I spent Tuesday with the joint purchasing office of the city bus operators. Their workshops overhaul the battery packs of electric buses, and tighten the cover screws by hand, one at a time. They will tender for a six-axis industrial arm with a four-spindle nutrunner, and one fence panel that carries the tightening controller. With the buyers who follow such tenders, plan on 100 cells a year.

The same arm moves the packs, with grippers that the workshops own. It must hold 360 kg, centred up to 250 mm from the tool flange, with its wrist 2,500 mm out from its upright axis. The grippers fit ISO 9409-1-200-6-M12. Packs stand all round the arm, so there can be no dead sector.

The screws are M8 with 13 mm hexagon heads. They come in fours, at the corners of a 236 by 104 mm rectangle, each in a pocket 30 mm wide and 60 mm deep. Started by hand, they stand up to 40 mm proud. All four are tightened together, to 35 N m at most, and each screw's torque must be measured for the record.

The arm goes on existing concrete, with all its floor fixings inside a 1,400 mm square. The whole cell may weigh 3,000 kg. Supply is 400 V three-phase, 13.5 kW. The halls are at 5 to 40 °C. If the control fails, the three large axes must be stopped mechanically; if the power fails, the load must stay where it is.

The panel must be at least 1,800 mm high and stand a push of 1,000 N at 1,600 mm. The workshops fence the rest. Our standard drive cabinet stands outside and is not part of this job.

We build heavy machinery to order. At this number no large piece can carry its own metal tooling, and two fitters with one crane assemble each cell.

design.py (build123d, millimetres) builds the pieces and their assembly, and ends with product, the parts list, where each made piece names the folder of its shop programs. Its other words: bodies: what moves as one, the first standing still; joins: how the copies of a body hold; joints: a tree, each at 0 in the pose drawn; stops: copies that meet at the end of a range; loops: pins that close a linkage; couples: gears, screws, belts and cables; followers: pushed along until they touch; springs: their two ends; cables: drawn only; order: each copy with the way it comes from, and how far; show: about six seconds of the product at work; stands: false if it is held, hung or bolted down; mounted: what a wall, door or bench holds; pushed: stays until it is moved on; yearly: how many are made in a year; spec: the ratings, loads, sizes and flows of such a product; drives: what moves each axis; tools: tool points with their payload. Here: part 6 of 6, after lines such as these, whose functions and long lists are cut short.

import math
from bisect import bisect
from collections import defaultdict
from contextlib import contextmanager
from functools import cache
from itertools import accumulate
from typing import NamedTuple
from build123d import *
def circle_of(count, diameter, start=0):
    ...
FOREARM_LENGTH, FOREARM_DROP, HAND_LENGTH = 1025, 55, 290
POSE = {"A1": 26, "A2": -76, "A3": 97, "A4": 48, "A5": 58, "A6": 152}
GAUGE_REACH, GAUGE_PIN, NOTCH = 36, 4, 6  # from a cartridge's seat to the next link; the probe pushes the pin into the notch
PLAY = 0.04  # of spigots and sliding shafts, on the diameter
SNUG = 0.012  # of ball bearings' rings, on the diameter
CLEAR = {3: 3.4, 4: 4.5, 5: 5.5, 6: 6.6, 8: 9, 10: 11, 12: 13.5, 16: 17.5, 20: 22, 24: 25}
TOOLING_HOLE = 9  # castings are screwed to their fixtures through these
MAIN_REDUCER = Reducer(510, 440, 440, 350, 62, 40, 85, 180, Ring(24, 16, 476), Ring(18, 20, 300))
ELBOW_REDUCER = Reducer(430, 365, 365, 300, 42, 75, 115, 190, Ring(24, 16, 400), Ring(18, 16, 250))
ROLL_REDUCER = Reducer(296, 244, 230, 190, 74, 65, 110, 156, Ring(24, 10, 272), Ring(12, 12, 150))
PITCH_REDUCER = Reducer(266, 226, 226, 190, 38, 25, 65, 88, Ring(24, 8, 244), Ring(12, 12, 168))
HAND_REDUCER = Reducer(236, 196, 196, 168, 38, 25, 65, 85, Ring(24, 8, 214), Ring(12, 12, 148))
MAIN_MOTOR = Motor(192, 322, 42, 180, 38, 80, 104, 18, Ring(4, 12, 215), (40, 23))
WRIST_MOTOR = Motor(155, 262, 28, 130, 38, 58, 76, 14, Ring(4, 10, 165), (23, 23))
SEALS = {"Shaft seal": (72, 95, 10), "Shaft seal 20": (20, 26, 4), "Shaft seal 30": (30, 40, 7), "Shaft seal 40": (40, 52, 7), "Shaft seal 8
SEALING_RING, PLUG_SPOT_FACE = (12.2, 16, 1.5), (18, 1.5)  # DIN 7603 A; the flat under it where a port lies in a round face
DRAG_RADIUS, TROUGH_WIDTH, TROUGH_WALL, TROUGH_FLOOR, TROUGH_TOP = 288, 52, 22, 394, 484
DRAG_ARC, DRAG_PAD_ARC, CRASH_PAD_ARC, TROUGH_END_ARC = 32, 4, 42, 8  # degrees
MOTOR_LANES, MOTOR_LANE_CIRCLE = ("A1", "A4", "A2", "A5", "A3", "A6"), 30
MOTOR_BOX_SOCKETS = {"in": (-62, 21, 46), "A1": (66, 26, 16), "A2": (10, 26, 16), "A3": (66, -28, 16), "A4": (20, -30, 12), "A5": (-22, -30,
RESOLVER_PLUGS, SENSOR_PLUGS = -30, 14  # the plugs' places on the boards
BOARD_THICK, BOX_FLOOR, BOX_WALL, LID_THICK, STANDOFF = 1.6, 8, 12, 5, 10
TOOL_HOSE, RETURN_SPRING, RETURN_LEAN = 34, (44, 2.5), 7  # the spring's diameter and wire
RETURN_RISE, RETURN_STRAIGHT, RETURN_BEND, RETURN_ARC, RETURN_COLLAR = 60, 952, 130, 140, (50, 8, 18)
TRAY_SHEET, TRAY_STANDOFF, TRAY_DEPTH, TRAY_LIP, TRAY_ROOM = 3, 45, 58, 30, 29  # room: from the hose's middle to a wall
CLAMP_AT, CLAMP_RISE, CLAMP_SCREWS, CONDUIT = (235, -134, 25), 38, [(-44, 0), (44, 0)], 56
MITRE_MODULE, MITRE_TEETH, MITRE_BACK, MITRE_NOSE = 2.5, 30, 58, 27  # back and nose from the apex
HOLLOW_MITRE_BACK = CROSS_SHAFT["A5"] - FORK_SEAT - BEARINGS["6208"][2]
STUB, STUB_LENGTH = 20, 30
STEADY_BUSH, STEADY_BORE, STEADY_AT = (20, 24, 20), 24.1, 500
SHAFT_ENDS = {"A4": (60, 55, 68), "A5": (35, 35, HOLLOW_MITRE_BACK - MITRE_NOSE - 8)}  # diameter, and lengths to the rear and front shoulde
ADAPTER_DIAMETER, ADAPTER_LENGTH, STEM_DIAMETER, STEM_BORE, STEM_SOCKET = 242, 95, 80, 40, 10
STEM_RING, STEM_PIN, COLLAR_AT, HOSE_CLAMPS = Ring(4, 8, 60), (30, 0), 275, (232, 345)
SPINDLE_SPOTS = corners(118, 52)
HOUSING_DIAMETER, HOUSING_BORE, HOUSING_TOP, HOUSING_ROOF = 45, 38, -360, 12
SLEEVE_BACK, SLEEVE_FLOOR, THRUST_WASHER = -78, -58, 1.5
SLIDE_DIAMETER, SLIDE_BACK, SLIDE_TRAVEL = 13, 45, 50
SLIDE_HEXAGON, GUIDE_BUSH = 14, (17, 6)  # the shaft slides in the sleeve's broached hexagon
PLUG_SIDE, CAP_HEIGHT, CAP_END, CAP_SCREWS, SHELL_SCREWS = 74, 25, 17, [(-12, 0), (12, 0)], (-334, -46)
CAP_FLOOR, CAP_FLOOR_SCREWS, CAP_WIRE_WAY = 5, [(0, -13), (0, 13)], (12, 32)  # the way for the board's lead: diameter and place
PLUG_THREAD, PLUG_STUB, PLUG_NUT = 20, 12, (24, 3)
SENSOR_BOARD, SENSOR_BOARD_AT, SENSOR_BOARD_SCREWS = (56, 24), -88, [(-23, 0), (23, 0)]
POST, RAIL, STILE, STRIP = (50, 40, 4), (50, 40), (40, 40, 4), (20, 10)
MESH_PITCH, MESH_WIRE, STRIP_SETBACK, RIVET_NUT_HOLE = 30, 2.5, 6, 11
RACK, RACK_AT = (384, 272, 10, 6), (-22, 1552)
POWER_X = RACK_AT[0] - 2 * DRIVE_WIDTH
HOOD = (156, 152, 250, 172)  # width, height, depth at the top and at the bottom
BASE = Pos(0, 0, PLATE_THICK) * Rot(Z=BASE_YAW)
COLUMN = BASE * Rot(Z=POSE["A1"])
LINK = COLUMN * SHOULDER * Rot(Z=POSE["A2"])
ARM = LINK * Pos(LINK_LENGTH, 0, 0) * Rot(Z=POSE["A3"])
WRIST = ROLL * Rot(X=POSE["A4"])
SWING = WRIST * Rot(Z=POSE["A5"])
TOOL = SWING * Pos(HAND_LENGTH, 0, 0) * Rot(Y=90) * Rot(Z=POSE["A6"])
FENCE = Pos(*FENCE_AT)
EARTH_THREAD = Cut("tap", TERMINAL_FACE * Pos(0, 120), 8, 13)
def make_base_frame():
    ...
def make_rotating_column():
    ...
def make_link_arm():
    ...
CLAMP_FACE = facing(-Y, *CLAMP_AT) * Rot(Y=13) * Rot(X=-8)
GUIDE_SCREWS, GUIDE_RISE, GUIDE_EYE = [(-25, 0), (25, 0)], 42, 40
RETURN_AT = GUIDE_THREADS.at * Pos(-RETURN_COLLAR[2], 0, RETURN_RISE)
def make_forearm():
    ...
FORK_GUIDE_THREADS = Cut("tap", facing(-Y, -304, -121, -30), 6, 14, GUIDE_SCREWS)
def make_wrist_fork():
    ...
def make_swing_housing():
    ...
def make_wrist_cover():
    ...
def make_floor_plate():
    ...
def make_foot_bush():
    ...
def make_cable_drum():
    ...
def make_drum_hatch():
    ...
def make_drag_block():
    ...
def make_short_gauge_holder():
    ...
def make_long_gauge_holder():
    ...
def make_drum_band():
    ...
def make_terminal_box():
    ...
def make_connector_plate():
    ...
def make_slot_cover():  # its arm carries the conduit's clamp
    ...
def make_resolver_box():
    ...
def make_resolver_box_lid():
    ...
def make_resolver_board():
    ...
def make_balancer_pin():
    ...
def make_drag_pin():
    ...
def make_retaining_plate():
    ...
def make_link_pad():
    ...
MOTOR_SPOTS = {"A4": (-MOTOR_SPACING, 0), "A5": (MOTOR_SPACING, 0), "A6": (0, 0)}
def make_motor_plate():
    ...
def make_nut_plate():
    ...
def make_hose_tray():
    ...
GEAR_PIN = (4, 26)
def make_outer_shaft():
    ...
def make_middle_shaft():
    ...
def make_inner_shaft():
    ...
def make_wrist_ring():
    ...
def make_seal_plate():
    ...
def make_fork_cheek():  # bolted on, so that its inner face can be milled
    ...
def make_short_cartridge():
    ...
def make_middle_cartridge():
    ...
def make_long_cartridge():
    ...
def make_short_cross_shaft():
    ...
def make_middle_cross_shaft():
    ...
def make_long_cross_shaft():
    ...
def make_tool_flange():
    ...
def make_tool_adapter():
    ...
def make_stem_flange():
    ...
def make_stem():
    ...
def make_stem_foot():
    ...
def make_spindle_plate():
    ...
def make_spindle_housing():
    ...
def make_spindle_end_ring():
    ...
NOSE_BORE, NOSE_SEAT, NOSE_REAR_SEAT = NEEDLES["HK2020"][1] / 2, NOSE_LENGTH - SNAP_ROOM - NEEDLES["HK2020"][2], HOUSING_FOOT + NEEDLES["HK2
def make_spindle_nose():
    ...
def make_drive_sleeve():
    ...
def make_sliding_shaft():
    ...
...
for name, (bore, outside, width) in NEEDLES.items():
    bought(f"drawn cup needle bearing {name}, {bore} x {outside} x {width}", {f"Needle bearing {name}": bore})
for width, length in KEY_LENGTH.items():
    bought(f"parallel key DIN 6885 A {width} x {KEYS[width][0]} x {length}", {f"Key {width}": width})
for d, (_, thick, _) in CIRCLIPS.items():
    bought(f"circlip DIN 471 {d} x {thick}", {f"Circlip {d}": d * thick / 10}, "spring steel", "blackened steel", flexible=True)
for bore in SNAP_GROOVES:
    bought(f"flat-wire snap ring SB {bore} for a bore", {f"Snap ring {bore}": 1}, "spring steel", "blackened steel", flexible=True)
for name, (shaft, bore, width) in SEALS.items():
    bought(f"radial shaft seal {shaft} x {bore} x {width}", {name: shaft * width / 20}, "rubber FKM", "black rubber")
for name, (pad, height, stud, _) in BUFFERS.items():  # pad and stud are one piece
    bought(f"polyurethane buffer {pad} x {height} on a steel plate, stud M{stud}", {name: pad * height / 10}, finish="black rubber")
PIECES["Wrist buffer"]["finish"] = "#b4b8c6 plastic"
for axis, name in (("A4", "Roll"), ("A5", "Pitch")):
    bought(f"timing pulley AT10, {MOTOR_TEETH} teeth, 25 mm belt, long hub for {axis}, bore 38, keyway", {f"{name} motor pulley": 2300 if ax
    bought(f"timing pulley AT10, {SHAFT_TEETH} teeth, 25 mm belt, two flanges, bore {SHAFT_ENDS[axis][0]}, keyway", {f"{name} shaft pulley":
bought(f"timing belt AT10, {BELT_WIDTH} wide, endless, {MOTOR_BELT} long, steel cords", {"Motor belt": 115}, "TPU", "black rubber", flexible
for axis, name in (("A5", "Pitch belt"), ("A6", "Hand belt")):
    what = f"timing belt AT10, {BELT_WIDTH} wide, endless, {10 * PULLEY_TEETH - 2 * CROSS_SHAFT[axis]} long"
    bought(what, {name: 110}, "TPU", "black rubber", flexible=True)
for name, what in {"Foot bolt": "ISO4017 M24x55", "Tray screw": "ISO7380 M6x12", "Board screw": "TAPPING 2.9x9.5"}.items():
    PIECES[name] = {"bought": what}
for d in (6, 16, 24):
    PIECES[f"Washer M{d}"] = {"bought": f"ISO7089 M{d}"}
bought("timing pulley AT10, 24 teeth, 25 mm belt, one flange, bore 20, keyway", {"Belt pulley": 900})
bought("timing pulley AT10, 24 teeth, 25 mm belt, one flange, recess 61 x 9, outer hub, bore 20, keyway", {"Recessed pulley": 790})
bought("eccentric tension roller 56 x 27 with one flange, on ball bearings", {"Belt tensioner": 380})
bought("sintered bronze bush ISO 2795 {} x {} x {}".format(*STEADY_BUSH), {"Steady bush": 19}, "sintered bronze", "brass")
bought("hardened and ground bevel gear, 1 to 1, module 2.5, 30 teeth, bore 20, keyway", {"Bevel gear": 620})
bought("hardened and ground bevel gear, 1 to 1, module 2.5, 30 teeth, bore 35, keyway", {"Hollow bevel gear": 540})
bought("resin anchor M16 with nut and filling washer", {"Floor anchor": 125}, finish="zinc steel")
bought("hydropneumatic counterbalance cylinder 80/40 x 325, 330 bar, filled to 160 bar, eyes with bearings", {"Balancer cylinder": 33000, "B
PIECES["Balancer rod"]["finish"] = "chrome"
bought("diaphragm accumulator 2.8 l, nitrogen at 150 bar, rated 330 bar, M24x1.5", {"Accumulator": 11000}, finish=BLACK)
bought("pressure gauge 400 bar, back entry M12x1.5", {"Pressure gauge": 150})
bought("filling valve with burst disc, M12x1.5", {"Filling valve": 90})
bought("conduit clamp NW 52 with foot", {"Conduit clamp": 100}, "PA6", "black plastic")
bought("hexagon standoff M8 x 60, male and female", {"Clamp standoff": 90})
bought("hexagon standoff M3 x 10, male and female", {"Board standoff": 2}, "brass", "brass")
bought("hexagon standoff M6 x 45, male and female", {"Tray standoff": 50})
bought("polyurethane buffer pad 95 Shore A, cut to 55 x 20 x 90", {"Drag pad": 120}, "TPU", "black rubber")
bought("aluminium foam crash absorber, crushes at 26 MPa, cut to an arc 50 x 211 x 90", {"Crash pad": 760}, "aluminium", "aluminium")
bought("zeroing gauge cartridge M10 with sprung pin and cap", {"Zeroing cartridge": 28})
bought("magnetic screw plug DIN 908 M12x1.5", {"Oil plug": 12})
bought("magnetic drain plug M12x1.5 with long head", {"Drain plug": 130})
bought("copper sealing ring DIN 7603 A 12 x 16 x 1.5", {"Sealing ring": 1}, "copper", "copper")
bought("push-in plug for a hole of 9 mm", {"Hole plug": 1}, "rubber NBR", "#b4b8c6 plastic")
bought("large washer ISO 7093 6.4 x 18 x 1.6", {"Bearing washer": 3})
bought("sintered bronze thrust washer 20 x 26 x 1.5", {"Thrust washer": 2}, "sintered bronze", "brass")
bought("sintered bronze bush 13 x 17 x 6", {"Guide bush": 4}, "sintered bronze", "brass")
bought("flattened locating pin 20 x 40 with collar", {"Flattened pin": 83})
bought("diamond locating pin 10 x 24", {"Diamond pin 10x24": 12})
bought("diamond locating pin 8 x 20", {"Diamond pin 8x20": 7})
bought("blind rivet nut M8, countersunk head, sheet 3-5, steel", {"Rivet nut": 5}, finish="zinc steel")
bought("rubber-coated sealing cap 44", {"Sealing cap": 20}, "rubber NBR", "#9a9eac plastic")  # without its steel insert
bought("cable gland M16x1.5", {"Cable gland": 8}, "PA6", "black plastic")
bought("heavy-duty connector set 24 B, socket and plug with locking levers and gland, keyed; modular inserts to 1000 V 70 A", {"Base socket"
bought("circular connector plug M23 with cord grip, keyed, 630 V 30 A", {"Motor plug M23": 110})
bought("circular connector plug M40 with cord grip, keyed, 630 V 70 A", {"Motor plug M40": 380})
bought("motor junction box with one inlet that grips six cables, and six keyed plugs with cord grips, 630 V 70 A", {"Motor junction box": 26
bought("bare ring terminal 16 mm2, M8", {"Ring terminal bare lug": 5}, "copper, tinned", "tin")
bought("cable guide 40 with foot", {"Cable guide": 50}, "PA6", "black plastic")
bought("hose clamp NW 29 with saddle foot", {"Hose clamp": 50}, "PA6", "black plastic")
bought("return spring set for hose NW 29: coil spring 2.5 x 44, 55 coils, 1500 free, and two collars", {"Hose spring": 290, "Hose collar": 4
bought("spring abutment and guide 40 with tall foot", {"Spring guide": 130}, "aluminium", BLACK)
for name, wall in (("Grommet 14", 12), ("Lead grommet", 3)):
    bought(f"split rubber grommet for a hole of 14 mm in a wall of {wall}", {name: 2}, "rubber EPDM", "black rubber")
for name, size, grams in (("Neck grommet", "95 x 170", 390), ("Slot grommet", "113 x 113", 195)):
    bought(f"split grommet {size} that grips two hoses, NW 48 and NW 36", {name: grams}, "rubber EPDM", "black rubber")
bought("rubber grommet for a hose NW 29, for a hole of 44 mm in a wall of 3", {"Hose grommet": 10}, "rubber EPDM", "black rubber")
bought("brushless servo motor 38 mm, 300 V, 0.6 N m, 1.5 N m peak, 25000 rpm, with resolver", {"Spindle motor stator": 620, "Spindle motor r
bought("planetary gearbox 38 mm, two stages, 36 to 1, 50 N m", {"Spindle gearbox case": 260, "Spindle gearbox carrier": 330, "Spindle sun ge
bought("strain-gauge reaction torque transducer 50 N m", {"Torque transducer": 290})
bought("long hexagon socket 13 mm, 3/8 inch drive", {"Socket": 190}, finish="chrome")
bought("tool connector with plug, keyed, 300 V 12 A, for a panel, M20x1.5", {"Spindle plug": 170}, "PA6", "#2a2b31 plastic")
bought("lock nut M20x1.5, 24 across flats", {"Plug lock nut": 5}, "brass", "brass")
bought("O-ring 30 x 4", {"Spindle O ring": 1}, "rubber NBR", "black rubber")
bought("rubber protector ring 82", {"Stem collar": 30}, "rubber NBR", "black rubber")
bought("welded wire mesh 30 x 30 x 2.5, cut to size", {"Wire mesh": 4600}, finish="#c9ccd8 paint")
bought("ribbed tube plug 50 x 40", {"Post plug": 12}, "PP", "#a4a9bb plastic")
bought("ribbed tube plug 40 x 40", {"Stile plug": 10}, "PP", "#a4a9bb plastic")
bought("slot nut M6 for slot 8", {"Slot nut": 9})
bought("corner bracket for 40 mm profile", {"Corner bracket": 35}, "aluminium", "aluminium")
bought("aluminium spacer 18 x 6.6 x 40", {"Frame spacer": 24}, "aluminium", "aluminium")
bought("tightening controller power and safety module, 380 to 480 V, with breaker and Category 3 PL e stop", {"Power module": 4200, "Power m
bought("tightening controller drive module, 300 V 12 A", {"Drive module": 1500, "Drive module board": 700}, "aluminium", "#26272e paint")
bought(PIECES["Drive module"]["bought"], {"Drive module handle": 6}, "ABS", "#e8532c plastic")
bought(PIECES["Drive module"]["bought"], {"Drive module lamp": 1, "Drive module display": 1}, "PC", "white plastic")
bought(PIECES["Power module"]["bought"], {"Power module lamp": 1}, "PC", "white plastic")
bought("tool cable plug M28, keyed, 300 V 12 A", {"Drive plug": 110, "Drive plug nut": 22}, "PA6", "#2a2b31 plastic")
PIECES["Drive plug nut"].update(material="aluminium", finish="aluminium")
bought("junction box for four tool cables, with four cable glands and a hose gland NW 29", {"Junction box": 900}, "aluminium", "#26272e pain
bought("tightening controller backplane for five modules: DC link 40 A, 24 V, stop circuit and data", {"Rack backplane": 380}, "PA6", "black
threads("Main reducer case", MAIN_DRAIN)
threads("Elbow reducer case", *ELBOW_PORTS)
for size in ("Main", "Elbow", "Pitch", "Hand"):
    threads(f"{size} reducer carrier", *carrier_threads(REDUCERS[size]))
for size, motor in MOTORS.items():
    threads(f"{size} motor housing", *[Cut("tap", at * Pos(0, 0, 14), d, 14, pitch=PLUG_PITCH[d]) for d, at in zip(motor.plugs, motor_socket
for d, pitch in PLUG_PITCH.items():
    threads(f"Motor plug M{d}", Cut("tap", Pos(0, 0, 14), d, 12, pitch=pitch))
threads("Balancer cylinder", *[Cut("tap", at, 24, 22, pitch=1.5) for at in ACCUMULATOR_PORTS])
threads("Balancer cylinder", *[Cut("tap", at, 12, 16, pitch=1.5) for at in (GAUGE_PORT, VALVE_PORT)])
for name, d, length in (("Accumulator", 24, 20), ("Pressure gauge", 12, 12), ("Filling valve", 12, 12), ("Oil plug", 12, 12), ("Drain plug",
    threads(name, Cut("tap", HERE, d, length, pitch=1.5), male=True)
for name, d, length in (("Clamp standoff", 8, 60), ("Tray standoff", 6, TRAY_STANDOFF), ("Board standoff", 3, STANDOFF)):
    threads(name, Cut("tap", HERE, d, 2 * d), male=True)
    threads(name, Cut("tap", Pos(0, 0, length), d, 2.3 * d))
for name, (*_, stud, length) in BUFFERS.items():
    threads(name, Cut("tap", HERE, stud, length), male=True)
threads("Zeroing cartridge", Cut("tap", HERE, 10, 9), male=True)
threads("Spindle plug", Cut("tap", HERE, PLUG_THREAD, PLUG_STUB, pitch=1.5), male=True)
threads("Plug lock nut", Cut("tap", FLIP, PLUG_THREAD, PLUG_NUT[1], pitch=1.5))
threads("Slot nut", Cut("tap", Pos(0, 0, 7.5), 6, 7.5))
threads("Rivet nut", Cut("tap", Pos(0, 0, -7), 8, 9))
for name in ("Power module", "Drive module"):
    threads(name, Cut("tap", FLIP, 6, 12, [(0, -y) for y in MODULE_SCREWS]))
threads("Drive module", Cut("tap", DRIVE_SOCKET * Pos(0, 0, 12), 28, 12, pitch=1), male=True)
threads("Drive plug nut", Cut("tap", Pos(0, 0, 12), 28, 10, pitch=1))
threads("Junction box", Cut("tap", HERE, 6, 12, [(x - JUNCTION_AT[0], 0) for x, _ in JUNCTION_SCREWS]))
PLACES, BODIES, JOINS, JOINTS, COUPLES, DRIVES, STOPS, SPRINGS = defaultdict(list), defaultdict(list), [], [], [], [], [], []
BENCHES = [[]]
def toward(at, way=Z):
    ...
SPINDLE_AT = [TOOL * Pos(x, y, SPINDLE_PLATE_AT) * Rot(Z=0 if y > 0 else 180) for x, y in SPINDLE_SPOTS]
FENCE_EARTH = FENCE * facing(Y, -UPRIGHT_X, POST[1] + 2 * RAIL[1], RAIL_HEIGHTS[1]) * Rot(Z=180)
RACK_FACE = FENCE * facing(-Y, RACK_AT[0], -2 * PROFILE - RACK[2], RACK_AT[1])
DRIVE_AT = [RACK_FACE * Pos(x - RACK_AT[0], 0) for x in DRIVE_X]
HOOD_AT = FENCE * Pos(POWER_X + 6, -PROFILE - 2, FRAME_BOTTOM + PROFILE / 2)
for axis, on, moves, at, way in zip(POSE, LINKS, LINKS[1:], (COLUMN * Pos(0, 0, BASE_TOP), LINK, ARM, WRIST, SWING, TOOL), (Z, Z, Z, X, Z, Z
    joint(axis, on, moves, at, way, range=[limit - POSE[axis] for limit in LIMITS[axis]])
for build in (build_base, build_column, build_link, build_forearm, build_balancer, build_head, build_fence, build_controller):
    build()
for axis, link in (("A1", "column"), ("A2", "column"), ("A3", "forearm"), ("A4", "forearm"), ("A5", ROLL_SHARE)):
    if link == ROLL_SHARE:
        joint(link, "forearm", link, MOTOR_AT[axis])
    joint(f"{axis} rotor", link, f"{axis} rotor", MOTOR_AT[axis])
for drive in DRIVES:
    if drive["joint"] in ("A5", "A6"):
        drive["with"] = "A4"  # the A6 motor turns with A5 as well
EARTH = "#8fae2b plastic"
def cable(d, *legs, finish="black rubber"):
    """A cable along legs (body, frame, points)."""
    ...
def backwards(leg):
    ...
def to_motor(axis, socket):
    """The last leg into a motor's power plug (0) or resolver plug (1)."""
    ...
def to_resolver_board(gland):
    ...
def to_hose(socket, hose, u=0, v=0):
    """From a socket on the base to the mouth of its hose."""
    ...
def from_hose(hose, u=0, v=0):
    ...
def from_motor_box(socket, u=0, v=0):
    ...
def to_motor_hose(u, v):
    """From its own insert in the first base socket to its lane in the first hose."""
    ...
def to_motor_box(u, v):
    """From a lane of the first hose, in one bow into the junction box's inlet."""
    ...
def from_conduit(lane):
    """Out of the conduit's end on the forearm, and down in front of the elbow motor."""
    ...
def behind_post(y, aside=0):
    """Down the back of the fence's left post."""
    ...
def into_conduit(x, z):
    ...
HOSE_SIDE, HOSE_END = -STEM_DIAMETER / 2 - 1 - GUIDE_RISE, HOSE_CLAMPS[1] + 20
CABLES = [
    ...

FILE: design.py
    # The hose with the four tool cables: its bight pays out 1100 through the guides, and the spring draws it back.
    # With the slack bow behind the wrist, A4 and A6 at -350 together take 1030 of that at the worst
    cable(TOOL_HOSE, ("forearm", ARM * CLAMP_FACE, [(0, -20, CLAMP_RISE), (0, -50, CLAMP_RISE)]),
          ("forearm", ARM, [(165, -160, -120), (70, -122, -185), (-120, -116, -205)]),
          ("forearm", ARM * RETURN_AT, [(200 - RETURN_STRAIGHT, 2 * RETURN_BEND, 0), *[round_the_bight(turn).position for turn in range(180, -1, -20)]]),
          ("forearm", ARM * RETURN_AT, [(x, 0, 0) for x in (40 - RETURN_STRAIGHT, -12, 48)]),
          ("wrist", WRIST, [(-460, -148, -100)]),
          ("wrist", WRIST * FORK_GUIDE_THREADS.at, [(x, 0, GUIDE_RISE) for x in (-20, 20)]),
          ("swing", SWING, [(-225, 35, -110), (-90, 90, -330), (-20, 175, -350)]),
          ("hand", TOOL, [(-105, -300, -85), (-25, -165, 25)]),
          ("hand", TOOL, [(0, HOSE_SIDE, z) for z in (HOSE_CLAMPS[0] - 15, HOSE_CLAMPS[0] + 15, HOSE_END)])),
    cable(8, ("base", BASE * EARTH_THREAD.at, [LUG_END, (0, 45, 8)]), ("base", BASE, [(-520, -30, 125), (-620, -130, 55), (-680, -260, -14), (-665, -410, -16)]), finish=EARTH),
    cable(8, ("base", FENCE_EARTH, [LUG_END, (0, 70, 7)]), ("base", FENCE, [(-195, 130, 1190), (-168, 112, 1292)]),
          ("base", HOOD_AT, [*[(HOOD_PORT[0] - 30, y, HOOD_PORT[1]) for y in (100, 60, 20, -20)], (-25, -85, 100), (-25, -94, HOOD[1] + 9)]), finish=EARTH),
]
for axis, lane in zip(MOTOR_LANES, circle_of(len(MOTOR_LANES), MOTOR_LANE_CIRCLE)):  # the motor cables, into the first hose and out of it
    CABLES.extend(cable(MOTOR_BOX_SOCKETS[axis][2], *way(*lane)) for way in (to_motor_hose, to_motor_box))
for (u, v), lane in zip(circle_of(4, 23, 45), circle_of(8, 32)[4:]):  # the tool cables, into the second hose and from it to the conduit
    CABLES.append(cable(11, *to_hose(2, 1, u, v)))
    CABLES.append(cable(11, from_hose(1, u, v), ("column", COLUMN, [(1.3 * u - 415, 1.3 * v - 22, 665 - v), (1.3 * u - 452, 30, 700 - 1.3 * v), (lane[0] - 483, 85, 660 + lane[1])]), into_conduit(*lane)))
for k, (axis, lane) in enumerate(zip(("A6", "A5", "A4", "A3"), circle_of(8, 32))):
    way = [(-285 + 20 * k, -65 - 10 * k, 705), (-400, -95 - 17 * k, 695), (-455 - 15 * k, -20, 690)]
    CABLES.append(cable(MOTOR_BOX_SOCKETS[axis][2], from_motor_box(axis), ("column", COLUMN, way), into_conduit(*lane)))
for k, (socket, d) in enumerate(zip(SIGNAL_SOCKETS, (8, 7))):  # to the cabinet, beside the mains cable
    port, y = [(HOOD_PORT[0] + MESH_PITCH - 5 + 10 * k, y, HOOD_PORT[1]) for y in (-60, 20, 60, 100)], 92 + 9 * k
    way = [(-150, y + 67, 1345), (-260, y + 55, 1390), (-420, y + 50, 1390), (-572, y + 22, 1384), (-654, y, 1290), *behind_post(y, -20 - 5 * k), (-770 - 9 * k, 300, 6)]
    CABLES.append(cable(d, ("base", RACK_FACE * Pos(POWER_X - RACK_AT[0], 0) * socket, [(0, 0, 8), (0, 0, 35)]), ("base", HOOD_AT, port), ("base", FENCE, way)))
for gland, (axis, way) in enumerate((("A2", [(-48, -152, 690), (-10, -185, 755), (230, -240, 960)]), ("A1", [(-90, -150, 695), (-70, -255, 850)]))):
    CABLES.append(cable(8, backwards(to_resolver_board(gland)), ("column", COLUMN, way), to_motor(axis, 1)))
for lane, (axis, socket) in enumerate((axis, socket) for axis in ("A3", "A4", "A5", "A6") for socket in (0, 1)):
    height = FOREARM_DROP + MOTOR_SPOTS.get(axis, (0, 0))[0] + MOTOR_SOCKETS[socket]
    under_tray = [(125 - 6 * lane, 160 + 5 * lane, -265), (85 - 8 * lane, 180 + 9 * lane, -195), (-40, 135 + 12 * lane, -155)]
    under_tray += [(-122, 110 + 5 * (lane % 3), -135 - 5 * lane), (-185, 11 * lane - 5, -155), (-300, 11 * lane - 5, -158), (-490, height, -166)]
    way = [(90, 235 + 20 * socket, -375)] if axis == "A3" else under_tray
    CABLES.append(cable(8 if socket else MOTOR_BOX_SOCKETS[axis][2], *from_conduit(lane), ("forearm", ARM, way), to_motor(axis, socket)))
for at, (x, y) in zip(SPINDLE_AT, SPINDLE_SPOTS):
    sx = math.copysign(1, x)
    down = [(0, PLUG_SIDE, HOUSING_TOP + 145), (0, PLUG_SIDE, HOUSING_TOP + 165), (0, PLUG_SIDE + 12, -80)]
    inward = [(80, 105, 520), (66, 30, 505), (52, -42, 475), (14, HOSE_SIDE + 10, 420)] if y > 0 else [(78, -130, 518), (26, -110, 484), (8, HOSE_SIDE - 8, 420)]
    CABLES.append(cable(11, ("hand", at, down), ("hand", TOOL, [(sx * u, v, z) for u, v, z in [*inward, (6, HOSE_SIDE + math.copysign(6, y), HOSE_END)]])))
    for d, u in ((5, -2.2), (4, 2.6)):  # loose cores to the motor and to its resolver
        over = [*[(u, v, -19) for v in range(12, PLUG_SIDE - 10, 16)], (u, PLUG_SIDE, -PLUG_STUB)]
        CABLES.append(cable(d, ("hand", at * Pos(0, 0, HOUSING_TOP), [(u, 0, HOUSING_ROOF), (u, 0, -4), *over])))
    board = SENSOR_BOARD_SEAT - BOARD_THICK
    CABLES.append(cable(3, ("hand", at * Pos(0, 0, SENSOR_BOARD_AT), [(0, 14, 0), (0, 25, 0), (0, board - 8, SENSOR_PLUGS), (0, board, SENSOR_PLUGS)])))
    up = [(0, board, SENSOR_BOARD_AT - SENSOR_PLUGS), (4, 34, SENSOR_BOARD_AT - 26), *[(9, 31, z) for z in range(-140, -341, -40)], (2, CAP_WIRE_WAY[1], HOUSING_TOP - 3), (4, 46, HOUSING_TOP - 13)]
    CABLES.append(cable(3, ("hand", at, [*up, (4, PLUG_SIDE - 4, HOUSING_TOP - 14)])))
for at in DRIVE_AT:
    loop = [(0, -112, 172), (0, -140, 172), (0, -215, 85), (0, -170, -40), (0, -125, -64), (0, JUNCTION_AT[1] - JUNCTION_BOX[1] / 2 - 20, -64)]
    CABLES.append(cable(11, ("base", at, loop)))


def copies(piece, shape):
    return [at * shape for at in PLACES[piece]]


if __name__ == "__main__":
    assembly = Compound(children=[
        *copies("Floor plate", make_floor_plate()),  # Floor plate
        *copies("Foot bush", make_foot_bush()),  # Foot bush
        *copies("Floor anchor", make_floor_anchor()),  # Floor anchor
        *copies("Dowel 20x40", dowel(20, 40)),  # Dowel 20x40
        *copies("Flattened pin", make_flattened_pin()),  # Flattened pin
        *copies("Base frame", make_base_frame()),  # Base frame
        *copies("Zeroing cartridge", stepped((GAUGE_PIN, 2 - GAUGE_REACH, -9), (10, -9, 0), (16, 0, 14))),  # Zeroing cartridge
        *copies("Short gauge holder", make_short_gauge_holder()),  # Short gauge holder
        *copies("Long gauge holder", make_long_gauge_holder()),  # Long gauge holder
        *copies("Crash pad", trough_pad(TROUGH_WIDTH - 2, CRASH_PAD_ARC, 6)),  # Crash pad
        *copies("Drag pad", trough_pad(TROUGH_WIDTH + 3, DRAG_PAD_ARC, 2)),  # Drag pad
        *copies("Drag block", make_drag_block()),  # Drag block
        *copies("Drag pin", make_drag_pin()),  # Drag pin
        *copies("Foot bolt", make_foot_bolt()),  # Foot bolt
        *copies("Main reducer case", reducer_case(MAIN_REDUCER)),  # Main reducer case
        *copies("Main reducer carrier", reducer_carrier(MAIN_REDUCER)),  # Main reducer carrier
        *copies("Main reducer main bearing", reducer_bearing(MAIN_REDUCER)),  # Main reducer main bearing
        *copies("Main reducer seal", reducer_seal(MAIN_REDUCER)),  # Main reducer seal
        *copies("Main reducer disc", reducer_disc(MAIN_REDUCER)),  # Main reducer disc
        *copies("Main reducer crank", reducer_crank(MAIN_REDUCER)),  # Main reducer crank
        *copies("Screw M16x70", cap_screw(16, 70)),  # Screw M16x70
        *copies("Neck grommet", make_neck_grommet()),  # Neck grommet
        *copies("Ring terminal bare lug", make_ring_terminal_bare_lug()),  # Ring terminal bare lug
        *copies("Screw M8x12", cap_screw(8, 12)),  # Screw M8x12
        *copies("Cable drum", make_cable_drum()),  # Cable drum
        *copies("Drum band", make_drum_band()),  # Drum band
        *copies("Drum hatch", make_drum_hatch()),  # Drum hatch
        *copies("Screw M4x6, thread lock", cap_screw(4, 6)),  # Screw M4x6, thread lock
        *copies("Screw M6x16, thread lock", cap_screw(6, 16)),  # Screw M6x16, thread lock
        *copies("Terminal box", make_terminal_box()),  # Terminal box
        *copies("Connector plate", make_connector_plate()),  # Connector plate
        *copies("Screw M8x200", cap_screw(8, 200)),  # Screw M8x200
        *copies("Base socket", make_base_socket()),  # Base socket
        *copies("Screw M4x10", cap_screw(4, 10)),  # Screw M4x10
        *copies("Base plug", make_base_plug()),  # Base plug
        *copies("Rotating column", make_rotating_column()),  # Rotating column
        *copies("Screw M20x80", cap_screw(20, 80)),  # Screw M20x80
        *copies("Stop buffer", buffer("Stop buffer")),  # Stop buffer
        *copies("Elbow buffer", buffer("Elbow buffer")),  # Elbow buffer
        *copies("Wrist buffer", buffer("Wrist buffer")),  # Wrist buffer
        *copies("Motor junction box", make_motor_junction_box()),  # Motor junction box
        *copies("Slot grommet", make_slot_grommet()),  # Slot grommet
        *copies("Slot cover", make_slot_cover()),  # Slot cover

        *copies("Screw M8x25, thread lock", cap_screw(8, 25)),  # Screw M8x25, thread lock
        *copies("Conduit clamp", make_conduit_clamp()),  # Conduit clamp
        *copies("Screw M8x20, thread lock", cap_screw(8, 20)),  # Screw M8x20, thread lock
        *copies("Resolver box", make_resolver_box()),  # Resolver box
        *copies("Screw M6x20, thread lock", cap_screw(6, 20)),  # Screw M6x20, thread lock
        *copies("Screw M6x40, thread lock", cap_screw(6, 40)),  # Screw M6x40, thread lock
        *copies("Board standoff", standoff(3, 5.5, STANDOFF)),  # Board standoff
        *copies("Resolver board", make_resolver_board()),  # Resolver board
        *copies("Screw M3x6, thread lock", cap_screw(3, 6)),  # Screw M3x6, thread lock
        *copies("Cable gland", make_cable_gland()),  # Cable gland
        *copies("Resolver box lid", make_resolver_box_lid()),  # Resolver box lid
        *copies("Screw M4x12, thread lock", cap_screw(4, 12)),  # Screw M4x12, thread lock
        *copies("Link arm", make_link_arm()),  # Link arm
        *copies("Balancer pin", make_balancer_pin()),  # Balancer pin
        *copies("Link pad", make_link_pad()),  # Link pad
        *copies("Screw M16x30, thread lock", cap_screw(16, 30)),  # Screw M16x30, thread lock
        *copies("Main motor rotor", motor_rotor(MAIN_MOTOR)),  # Main motor rotor
        *copies("Main motor stator", motor_stator(MAIN_MOTOR)),  # Main motor stator
        *copies("Main motor housing", motor_housing(MAIN_MOTOR)),  # Main motor housing
        *copies("Main motor brake", motor_brake(MAIN_MOTOR)),  # Main motor brake
        *copies("Main motor bearing", make_motor_bearing()),  # Main motor bearing
        *copies("Main motor resolver", make_motor_resolver()),  # Main motor resolver
        *copies("Main input gear", make_main_input_gear()),  # Main input gear
        *copies("Screw M12x40, thread lock", cap_screw(12, 40)),  # Screw M12x40, thread lock
        *copies("Motor plug M40", motor_plug(40)),  # Motor plug M40
        *copies("Motor plug M23", motor_plug(23)),  # Motor plug M23
        *copies("Wrist fork", make_wrist_fork()),  # Wrist fork
        *copies("Inner shaft", make_inner_shaft()),  # Inner shaft
        *copies("Key 6", parallel_key(6)),  # Key 6
        *copies("Bevel gear", mitre_gear(STUB, 6, MITRE_BACK)),  # Bevel gear
        *copies("Bearing 6204 inner ring", bearing_ring("6204", False)),  # Bearing 6204 inner ring
        *copies("Bearing 6204 outer ring", bearing_ring("6204", True)),  # Bearing 6204 outer ring
        *copies("Middle shaft", make_middle_shaft()),  # Middle shaft
        *copies("Steady bush", stepped((STEADY_BUSH[1] + PLAY, -STEADY_BUSH[2], 0), bore=STEADY_BUSH[0] + 2 * PLAY)),  # Steady bush
        *copies("Needle bearing HK2020", needle_bearing("HK2020")),  # Needle bearing HK2020
        *copies("Bearing 6208 inner ring", bearing_ring("6208", False)),  # Bearing 6208 inner ring
        *copies("Bearing 6208 outer ring", bearing_ring("6208", True)),  # Bearing 6208 outer ring
        *copies("Key 12", parallel_key(12)),  # Key 12
        *copies("Key 8", parallel_key(8)),  # Key 8
        *copies("Dowel 4x26", dowel(*GEAR_PIN)),  # Dowel 4x26
        *copies("Circlip 35", circlip(35)),  # Circlip 35
        *copies("Circlip 40", circlip(40)),  # Circlip 40
        *copies("Circlip 60", circlip(60)),  # Circlip 60
        *copies("Hollow bevel gear", mitre_gear(SHAFT_ENDS["A5"][0] - SNUG, 8, HOLLOW_MITRE_BACK)),  # Hollow bevel gear
        *copies("Swing housing", make_swing_housing()),  # Swing housing
        *copies("Oil plug", oil_plug(3)),  # Oil plug
        *copies("Sealing ring", washer(*SEALING_RING)),  # Sealing ring
        *copies("Drain plug", oil_plug(70)),  # Drain plug
        *copies("Hole plug", stepped((TOOLING_HOLE + 0.5, -10, 0), (12, 0, 1.5))),  # Hole plug
        *copies("Bearing 6016 inner ring", bearing_ring("6016", False)),  # Bearing 6016 inner ring
        *copies("Bearing 6016 outer ring", bearing_ring("6016", True)),  # Bearing 6016 outer ring
        *copies("Middle cartridge", make_middle_cartridge()),  # Middle cartridge
        *copies("Middle cross shaft", make_middle_cross_shaft()),  # Middle cross shaft
        *copies("Bearing 6005 inner ring", bearing_ring("6005", False)),  # Bearing 6005 inner ring
        *copies("Bearing 6005 outer ring", bearing_ring("6005", True)),  # Bearing 6005 outer ring
        *copies("Hand input gear", stub_input_gear(HAND_REDUCER)),  # Hand input gear
        *copies("Pitch input gear", stub_input_gear(PITCH_REDUCER)),  # Pitch input gear
        *copies("Pitch reducer case", reducer_case(PITCH_REDUCER)),  # Pitch reducer case
        *copies("Pitch reducer carrier", reducer_carrier(PITCH_REDUCER)),  # Pitch reducer carrier
        *copies("Pitch reducer main bearing", reducer_bearing(PITCH_REDUCER)),  # Pitch reducer main bearing
        *copies("Pitch reducer seal", reducer_seal(PITCH_REDUCER)),  # Pitch reducer seal
        *copies("Pitch reducer disc", reducer_disc(PITCH_REDUCER)),  # Pitch reducer disc
        *copies("Pitch reducer crank", reducer_crank(PITCH_REDUCER)),  # Pitch reducer crank
        *copies("Hand reducer case", reducer_case(HAND_REDUCER)),  # Hand reducer case
        *copies("Hand reducer carrier", reducer_carrier(HAND_REDUCER)),  # Hand reducer carrier
        *copies("Hand reducer main bearing", reducer_bearing(HAND_REDUCER)),  # Hand reducer main bearing
        *copies("Hand reducer seal", reducer_seal(HAND_REDUCER)),  # Hand reducer seal
        *copies("Hand reducer disc", reducer_disc(HAND_REDUCER)),  # Hand reducer disc
        *copies("Hand reducer crank", reducer_crank(HAND_REDUCER)),  # Hand reducer crank
        *copies("Screw M8x55", cap_screw(8, 55)),  # Screw M8x55
        *copies("Tool flange", make_tool_flange()),  # Tool flange
        *copies("Sealing cap", make_sealing_cap()),  # Sealing cap
        *copies("Screw M12x30, thread lock", cap_screw(12, 30)),  # Screw M12x30, thread lock
        *copies("Dowel 16x32", dowel(16, 32)),  # Dowel 16x32
        *copies("Diamond pin 10x24", diamond_pin(10, 24)),  # Diamond pin 10x24
        *copies("Fork cheek", make_fork_cheek()),  # Fork cheek
        *copies("Belt pulley", make_belt_pulley()),  # Belt pulley
        *copies("Recessed pulley", make_recessed_pulley()),  # Recessed pulley
        *copies("Short cartridge", make_short_cartridge()),  # Short cartridge
        *copies("Short cross shaft", make_short_cross_shaft()),  # Short cross shaft
        *copies("Hand belt", toothed_belt("A6")),  # Hand belt
        *copies("Belt tensioner", make_belt_tensioner()),  # Belt tensioner
        *copies("Screw M10x55, thread lock", cap_screw(10, 55)),  # Screw M10x55, thread lock
        *copies("Wrist cover", make_wrist_cover()),  # Wrist cover
        *copies("Screw M6x25, thread lock", cap_screw(6, 25)),  # Screw M6x25, thread lock
        *copies("Long cartridge", make_long_cartridge()),  # Long cartridge
        *copies("Long cross shaft", make_long_cross_shaft()),  # Long cross shaft
        *copies("Pitch belt", toothed_belt("A5")),  # Pitch belt
        *copies("Roll input gear", make_roll_input_gear()),  # Roll input gear
        *copies("Roll reducer case", reducer_case(ROLL_REDUCER)),  # Roll reducer case
        *copies("Roll reducer carrier", reducer_carrier(ROLL_REDUCER)),  # Roll reducer carrier
        *copies("Roll reducer main bearing", reducer_bearing(ROLL_REDUCER)),  # Roll reducer main bearing
        *copies("Roll reducer seal", reducer_seal(ROLL_REDUCER)),  # Roll reducer seal
        *copies("Roll reducer disc", reducer_disc(ROLL_REDUCER)),  # Roll reducer disc
        *copies("Roll reducer crank", reducer_crank(ROLL_REDUCER)),  # Roll reducer crank
        *copies("Wrist ring", make_wrist_ring()),  # Wrist ring
        *copies("Screw M10x120", cap_screw(10, 120)),  # Screw M10x120
        *copies("Screw M12x160", cap_screw(12, 160)),  # Screw M12x160
        *copies("Seal plate", make_seal_plate()),  # Seal plate
        *copies("Shaft seal", lip_seal(*SEALS["Shaft seal"])),  # Shaft seal
        *copies("Shaft seal 20", lip_seal(*SEALS["Shaft seal 20"])),  # Shaft seal 20
        *copies("Shaft seal 30", lip_seal(*SEALS["Shaft seal 30"])),  # Shaft seal 30
        *copies("Shaft seal 40", lip_seal(*SEALS["Shaft seal 40"])),  # Shaft seal 40
        *copies("Shaft seal 80", lip_seal(*SEALS["Shaft seal 80"])),  # Shaft seal 80
        *copies("Forearm", make_forearm()),  # Forearm
        *copies("Dowel 10x24", dowel(10, 24)),  # Dowel 10x24
        *copies("Outer shaft", make_outer_shaft()),  # Outer shaft
        *copies("Needle bearing HK4012", needle_bearing("HK4012")),  # Needle bearing HK4012
        *copies("Bearing 6012 inner ring", bearing_ring("6012", False)),  # Bearing 6012 inner ring
        *copies("Bearing 6012 outer ring", bearing_ring("6012", True)),  # Bearing 6012 outer ring
        *copies("Bearing washer", stepped((18, 0, 1.6), bore=6.4)),  # Bearing washer
        *copies("Roll shaft pulley", shaft_pulley("A4")),  # Roll shaft pulley
        *copies("Pitch shaft pulley", shaft_pulley("A5")),  # Pitch shaft pulley
        *copies("Motor belt", make_motor_belt()),  # Motor belt
        *copies("Motor plate", make_motor_plate()),  # Motor plate
        *copies("Nut plate", make_nut_plate()),  # Nut plate
        *copies("Screw M10x45", cap_screw(10, 45)),  # Screw M10x45
        *copies("Wrist motor rotor", motor_rotor(WRIST_MOTOR)),  # Wrist motor rotor
        *copies("Wrist motor stator", motor_stator(WRIST_MOTOR)),  # Wrist motor stator
        *copies("Wrist motor housing", motor_housing(WRIST_MOTOR)),  # Wrist motor housing
        *copies("Wrist motor brake", motor_brake(WRIST_MOTOR)),  # Wrist motor brake
        *copies("Wrist motor bearing", make_motor_bearing()),  # Wrist motor bearing
        *copies("Wrist motor resolver", make_motor_resolver()),  # Wrist motor resolver
        *copies("Screw M10x35, thread lock", cap_screw(10, 35)),  # Screw M10x35, thread lock
        *copies("Roll motor pulley", motor_pulley("A4")),  # Roll motor pulley
        *copies("Pitch motor pulley", motor_pulley("A5")),  # Pitch motor pulley
        *copies("Elbow reducer case", reducer_case(ELBOW_REDUCER)),  # Elbow reducer case
        *copies("Elbow reducer carrier", reducer_carrier(ELBOW_REDUCER)),  # Elbow reducer carrier
        *copies("Elbow reducer main bearing", reducer_bearing(ELBOW_REDUCER)),  # Elbow reducer main bearing
        *copies("Elbow reducer seal", reducer_seal(ELBOW_REDUCER)),  # Elbow reducer seal
        *copies("Elbow reducer disc", reducer_disc(ELBOW_REDUCER)),  # Elbow reducer disc
        *copies("Elbow reducer crank", reducer_crank(ELBOW_REDUCER)),  # Elbow reducer crank
        *copies("Elbow input gear", make_elbow_input_gear()),  # Elbow input gear
        *copies("Cable guide", hose_holder(GUIDE_EYE)),  # Cable guide
        *copies("Spring guide", hose_holder(GUIDE_EYE, rise=RETURN_RISE)),  # Spring guide
        *copies("Tray standoff", standoff(6, 13, TRAY_STANDOFF)),  # Tray standoff
        *copies("Hose tray", make_hose_tray()),  # Hose tray
        *copies("Tray screw", make_tray_screw()),  # Tray screw
        *copies("Hose spring", make_hose_spring()),  # Hose spring
        *copies("Hose collar", stepped((RETURN_COLLAR[0], 0, RETURN_COLLAR[1]), (GUIDE_EYE + PLAY, *RETURN_COLLAR[1:]), bore=TOOL_HOSE + 1)),  # Hose collar
        *copies("Screw M16x80", cap_screw(16, 80)),  # Screw M16x80
        *copies("Clamp standoff", standoff(8, 17, 60)),  # Clamp standoff
        *copies("Balancer cylinder", make_balancer_cylinder()),  # Balancer cylinder
        *copies("Balancer rod", make_balancer_rod()),  # Balancer rod
        *copies("Accumulator", make_accumulator()),  # Accumulator
        *copies("Pressure gauge", stepped((12, -12, 0), (18, 0, 14), (52, 14, 38))),  # Pressure gauge
        *copies("Filling valve", stepped((12, -12, 0), (22, 0, 12), (16, 12, 36))),  # Filling valve
        *copies("Retaining plate", make_retaining_plate()),  # Retaining plate
        *copies("Dowel 12x24", dowel(12, 24)),  # Dowel 12x24
        *copies("Stem", make_stem()),  # Stem
        *copies("Stem collar", stepped((88, 0, 24), bore=STEM_DIAMETER)),  # Stem collar
        *copies("Dowel 6x40", dowel(6, 40)),  # Dowel 6x40
        *copies("Dowel 6x24", dowel(6, 24)),  # Dowel 6x24
        *copies("Dowel 8x20", dowel(8, 20)),  # Dowel 8x20
        *copies("Diamond pin 8x20", diamond_pin(8, 20)),  # Diamond pin 8x20
        *copies("Stem flange", make_stem_flange()),  # Stem flange
        *copies("Tool adapter", make_tool_adapter()),  # Tool adapter
        *copies("Screw M8x50", cap_screw(8, 50)),  # Screw M8x50
        *copies("Stem foot", make_stem_foot()),  # Stem foot
        *copies("Screw M12x55", cap_screw(12, 55)),  # Screw M12x55
        *copies("Hose clamp", hose_holder(TOOL_HOSE, STEM_DIAMETER + 2)),  # Hose clamp
        *copies("Spindle plate", make_spindle_plate()),  # Spindle plate
        *copies("Spindle nose", make_spindle_nose()),  # Spindle nose
        *copies("Drive sleeve", make_drive_sleeve()),  # Drive sleeve
        *copies("Spindle spring", make_spindle_spring()),  # Spindle spring
        *copies("Sliding shaft", make_sliding_shaft()),  # Sliding shaft
        *copies("Guide bush", stepped((GUIDE_BUSH[0] + PLAY, 0, GUIDE_BUSH[1]), bore=SLIDE_DIAMETER)),  # Guide bush
        *copies("Snap ring 17", snap_ring(17)),  # Snap ring 17
        *copies("Snap ring 26", snap_ring(26)),  # Snap ring 26
        *copies("Thrust washer", stepped((2 * NOSE_BORE - 0.1, 0, THRUST_WASHER), bore=20.3)),  # Thrust washer
        *copies("Socket", make_socket()),  # Socket
        *copies("Dowel 3x20", dowel(3, 20)),  # Dowel 3x20
        *copies("Torque transducer", make_torque_transducer()),  # Torque transducer
        *copies("Spindle sun gear", make_spindle_sun_gear()),  # Spindle sun gear
        *copies("Spindle gearbox carrier", make_spindle_gearbox_carrier()),  # Spindle gearbox carrier
        *copies("Spindle gearbox case", make_spindle_gearbox_case()),  # Spindle gearbox case
        *copies("Spindle motor stator", make_spindle_motor_stator()),  # Spindle motor stator
        *copies("Spindle motor rotor", make_spindle_motor_rotor()),  # Spindle motor rotor
        *copies("Spindle housing", make_spindle_housing()),  # Spindle housing
        *copies("Spindle end ring", make_spindle_end_ring()),  # Spindle end ring
        *copies("Grommet 14", grommet(14, 10, HOUSING_ROOF)),  # Grommet 14
        *copies("Lead grommet", grommet(14, 4, 3)),  # Lead grommet
        *copies("Screw M4x8, thread lock", cap_screw(4, 8)),  # Screw M4x8, thread lock
        *copies("Spindle O ring", make_spindle_o_ring()),  # Spindle O ring
        *copies("Spindle cover", make_spindle_cover()),  # Spindle cover
        *copies("Transducer board", make_transducer_board()),  # Transducer board
        *copies("Board screw", stepped((2.9, -9.5, 0), (5.6, 0, 2.2))),  # Board screw
        *copies("Screw M3x20", cap_screw(3, 20)),  # Screw M3x20
        *copies("Spindle cap", make_spindle_cap()),  # Spindle cap
        *copies("Spindle plug", make_spindle_plug()),  # Spindle plug
        *copies("Cap floor", make_cap_floor()),  # Cap floor
        *copies("Plug lock nut", make_plug_lock_nut()),  # Plug lock nut
        *copies("Screw M4x16", cap_screw(4, 16)),  # Screw M4x16
        *copies("Screw M12x35, thread lock", cap_screw(12, 35)),  # Screw M12x35, thread lock
        *copies("Post shoe", make_post_shoe()),  # Post shoe
        *copies("Fence post", make_fence_post()),  # Fence post
        *copies("Post heel", make_post_heel()),  # Post heel
        *copies("Post gusset", make_post_gusset()),  # Post gusset
        *copies("Post brace", make_post_brace()),  # Post brace
        *copies("Rivet nut", make_rivet_nut()),  # Rivet nut
        *copies("Post plug", tube_plug(POST)),  # Post plug
        *copies("Fence rail", make_fence_rail()),  # Fence rail
        *copies("Panel stile", make_panel_stile()),  # Panel stile
        *copies("Panel bar", make_panel_bar()),  # Panel bar
        *copies("Short mesh strip", make_short_mesh_strip()),  # Short mesh strip
        *copies("Long mesh strip", make_long_mesh_strip()),  # Long mesh strip
        *copies("Wire mesh", make_wire_mesh()),  # Wire mesh
        *copies("Hose plate", make_hose_plate()),  # Hose plate
        *copies("Hose grommet", make_hose_grommet()),  # Hose grommet
        *copies("Stile plug", tube_plug(STILE)),  # Stile plug
        *copies("Fence upright", make_fence_upright()),  # Fence upright
        *copies("Frame upright", make_frame_upright()),  # Frame upright
        *copies("Slot nut", make_slot_nut()),  # Slot nut
        *copies("Frame bar", make_frame_bar()),  # Frame bar
        *copies("Corner bracket", make_corner_bracket()),  # Corner bracket
        *copies("Screw M6x16", cap_screw(6, 16)),  # Screw M6x16
        *copies("Cable hood", make_cable_hood()),  # Cable hood
        *copies("Hood cheek", make_hood_cheek()),  # Hood cheek
        *copies("Screw M6x12", cap_screw(6, 12)),  # Screw M6x12
        *copies("Frame cross bar", make_frame_cross_bar()),  # Frame cross bar
        *copies("Washer M6", washer(*WASHERS[6])),  # Washer M6
        *copies("Washer M16", washer(*WASHERS[16])),  # Washer M16
        *copies("Washer M24", washer(*WASHERS[24])),  # Washer M24
        *copies("Screw M6x50", cap_screw(6, 50)),  # Screw M6x50
        *copies("Rack plate", make_rack_plate()),  # Rack plate
        *copies("Rack backplane", make_rack_backplane()),  # Rack backplane
        *copies("Screw M4x25", cap_screw(4, 25)),  # Screw M4x25
        *copies("Junction box", make_junction_box()),  # Junction box
        *copies("Power module", make_power_module()),  # Power module
        *copies("Power module board", make_module_board()),  # Power module board
        *copies("Drive module", make_drive_module()),  # Drive module
        *copies("Drive module board", make_module_board()),  # Drive module board
        *copies("Drive module handle", make_drive_module_handle()),  # Drive module handle
        *copies("Drive module lamp", make_module_lamp()),  # Drive module lamp
        *copies("Power module lamp", make_module_lamp()),  # Power module lamp
        *copies("Drive module display", make_drive_module_display()),  # Drive module display
        *copies("Screw M6x20", cap_screw(6, 20)),  # Screw M6x20
        *copies("Drive plug", make_drive_plug()),  # Drive plug
        *copies("Drive plug nut", make_drive_plug_nut()),  # Drive plug nut
        *copies("Frame spacer", stepped((18, 0, POST[1]), bore=CLEAR[6])),  # Frame spacer
        *copies("Screw M6x130", cap_screw(6, 130)),  # Screw M6x130
    ])

SPINDLES = [f"spindle {k}" for k in range(1, 5)]
WORK = {"A1": -30, "A2": 14, "A3": 3, "A4": -48, "A5": -6, "A6": -62}  # the sockets point straight down
ADVANCE = {"A2": 19.2, "A3": 5.8, "A5": -14}  # 160 straight down

product = {
    "name": "Six-axis industrial robot arm with a four-spindle nutrunner",
    "yearly": 100,
    "pieces": PIECES,
    "bodies": BODIES,
    "joins": JOINS,
    "joints": JOINTS,
    "loops": [{"between": ["balancer rod", "link"], "at": BALANCER_FRONT, "axis": toward(LINK)}],
    "couples": COUPLES,
    "followers": [{"joint": "drag stop", "between": ["Drag block-1", "Drag pin-1"], "pushed": True}],
    "stops": STOPS,
    "springs": SPRINGS,
    "drives": DRIVES,
    "tools": [{"on": "Tool flange-1", "at": TOOL.position, "payload_kg": 360}],
    "cables": CABLES,
    "order": BENCHES[0],
    "show": [
        {"move": WORK, "seconds": 1.4},
        {"move": ADVANCE | {f"{s} slide": 40 for s in SPINDLES}, "seconds": 0.7},
        {"move": {s: 1440 for s in SPINDLES} | {f"{s} slide": 15 for s in SPINDLES}, "seconds": 1.4, "steady": True},
        {"move": {s: 1530 for s in SPINDLES}, "seconds": 0.6},
        {"move": WORK | {f"{s} slide": 0 for s in SPINDLES}, "seconds": 0.6},
        {"move": {"A1": 35, "A2": -14, "A3": -20, "A4": 20, "A5": 15, "A6": 40}, "seconds": 1.4},
        {"move": dict.fromkeys(POSE, 0), "seconds": 1},
    ],
    "stands": False,
    "mounted": [f"{piece}-{k + 1}" for piece in ("Floor plate", "Post shoe") for k in range(len(PLACES[piece]))],  # without the shoes' anchors
    "spec": {"grams": 2595000, "volts": 400, "watts": 13500, "mates": [["Tool flange-1", "PCD 200"]]},
}
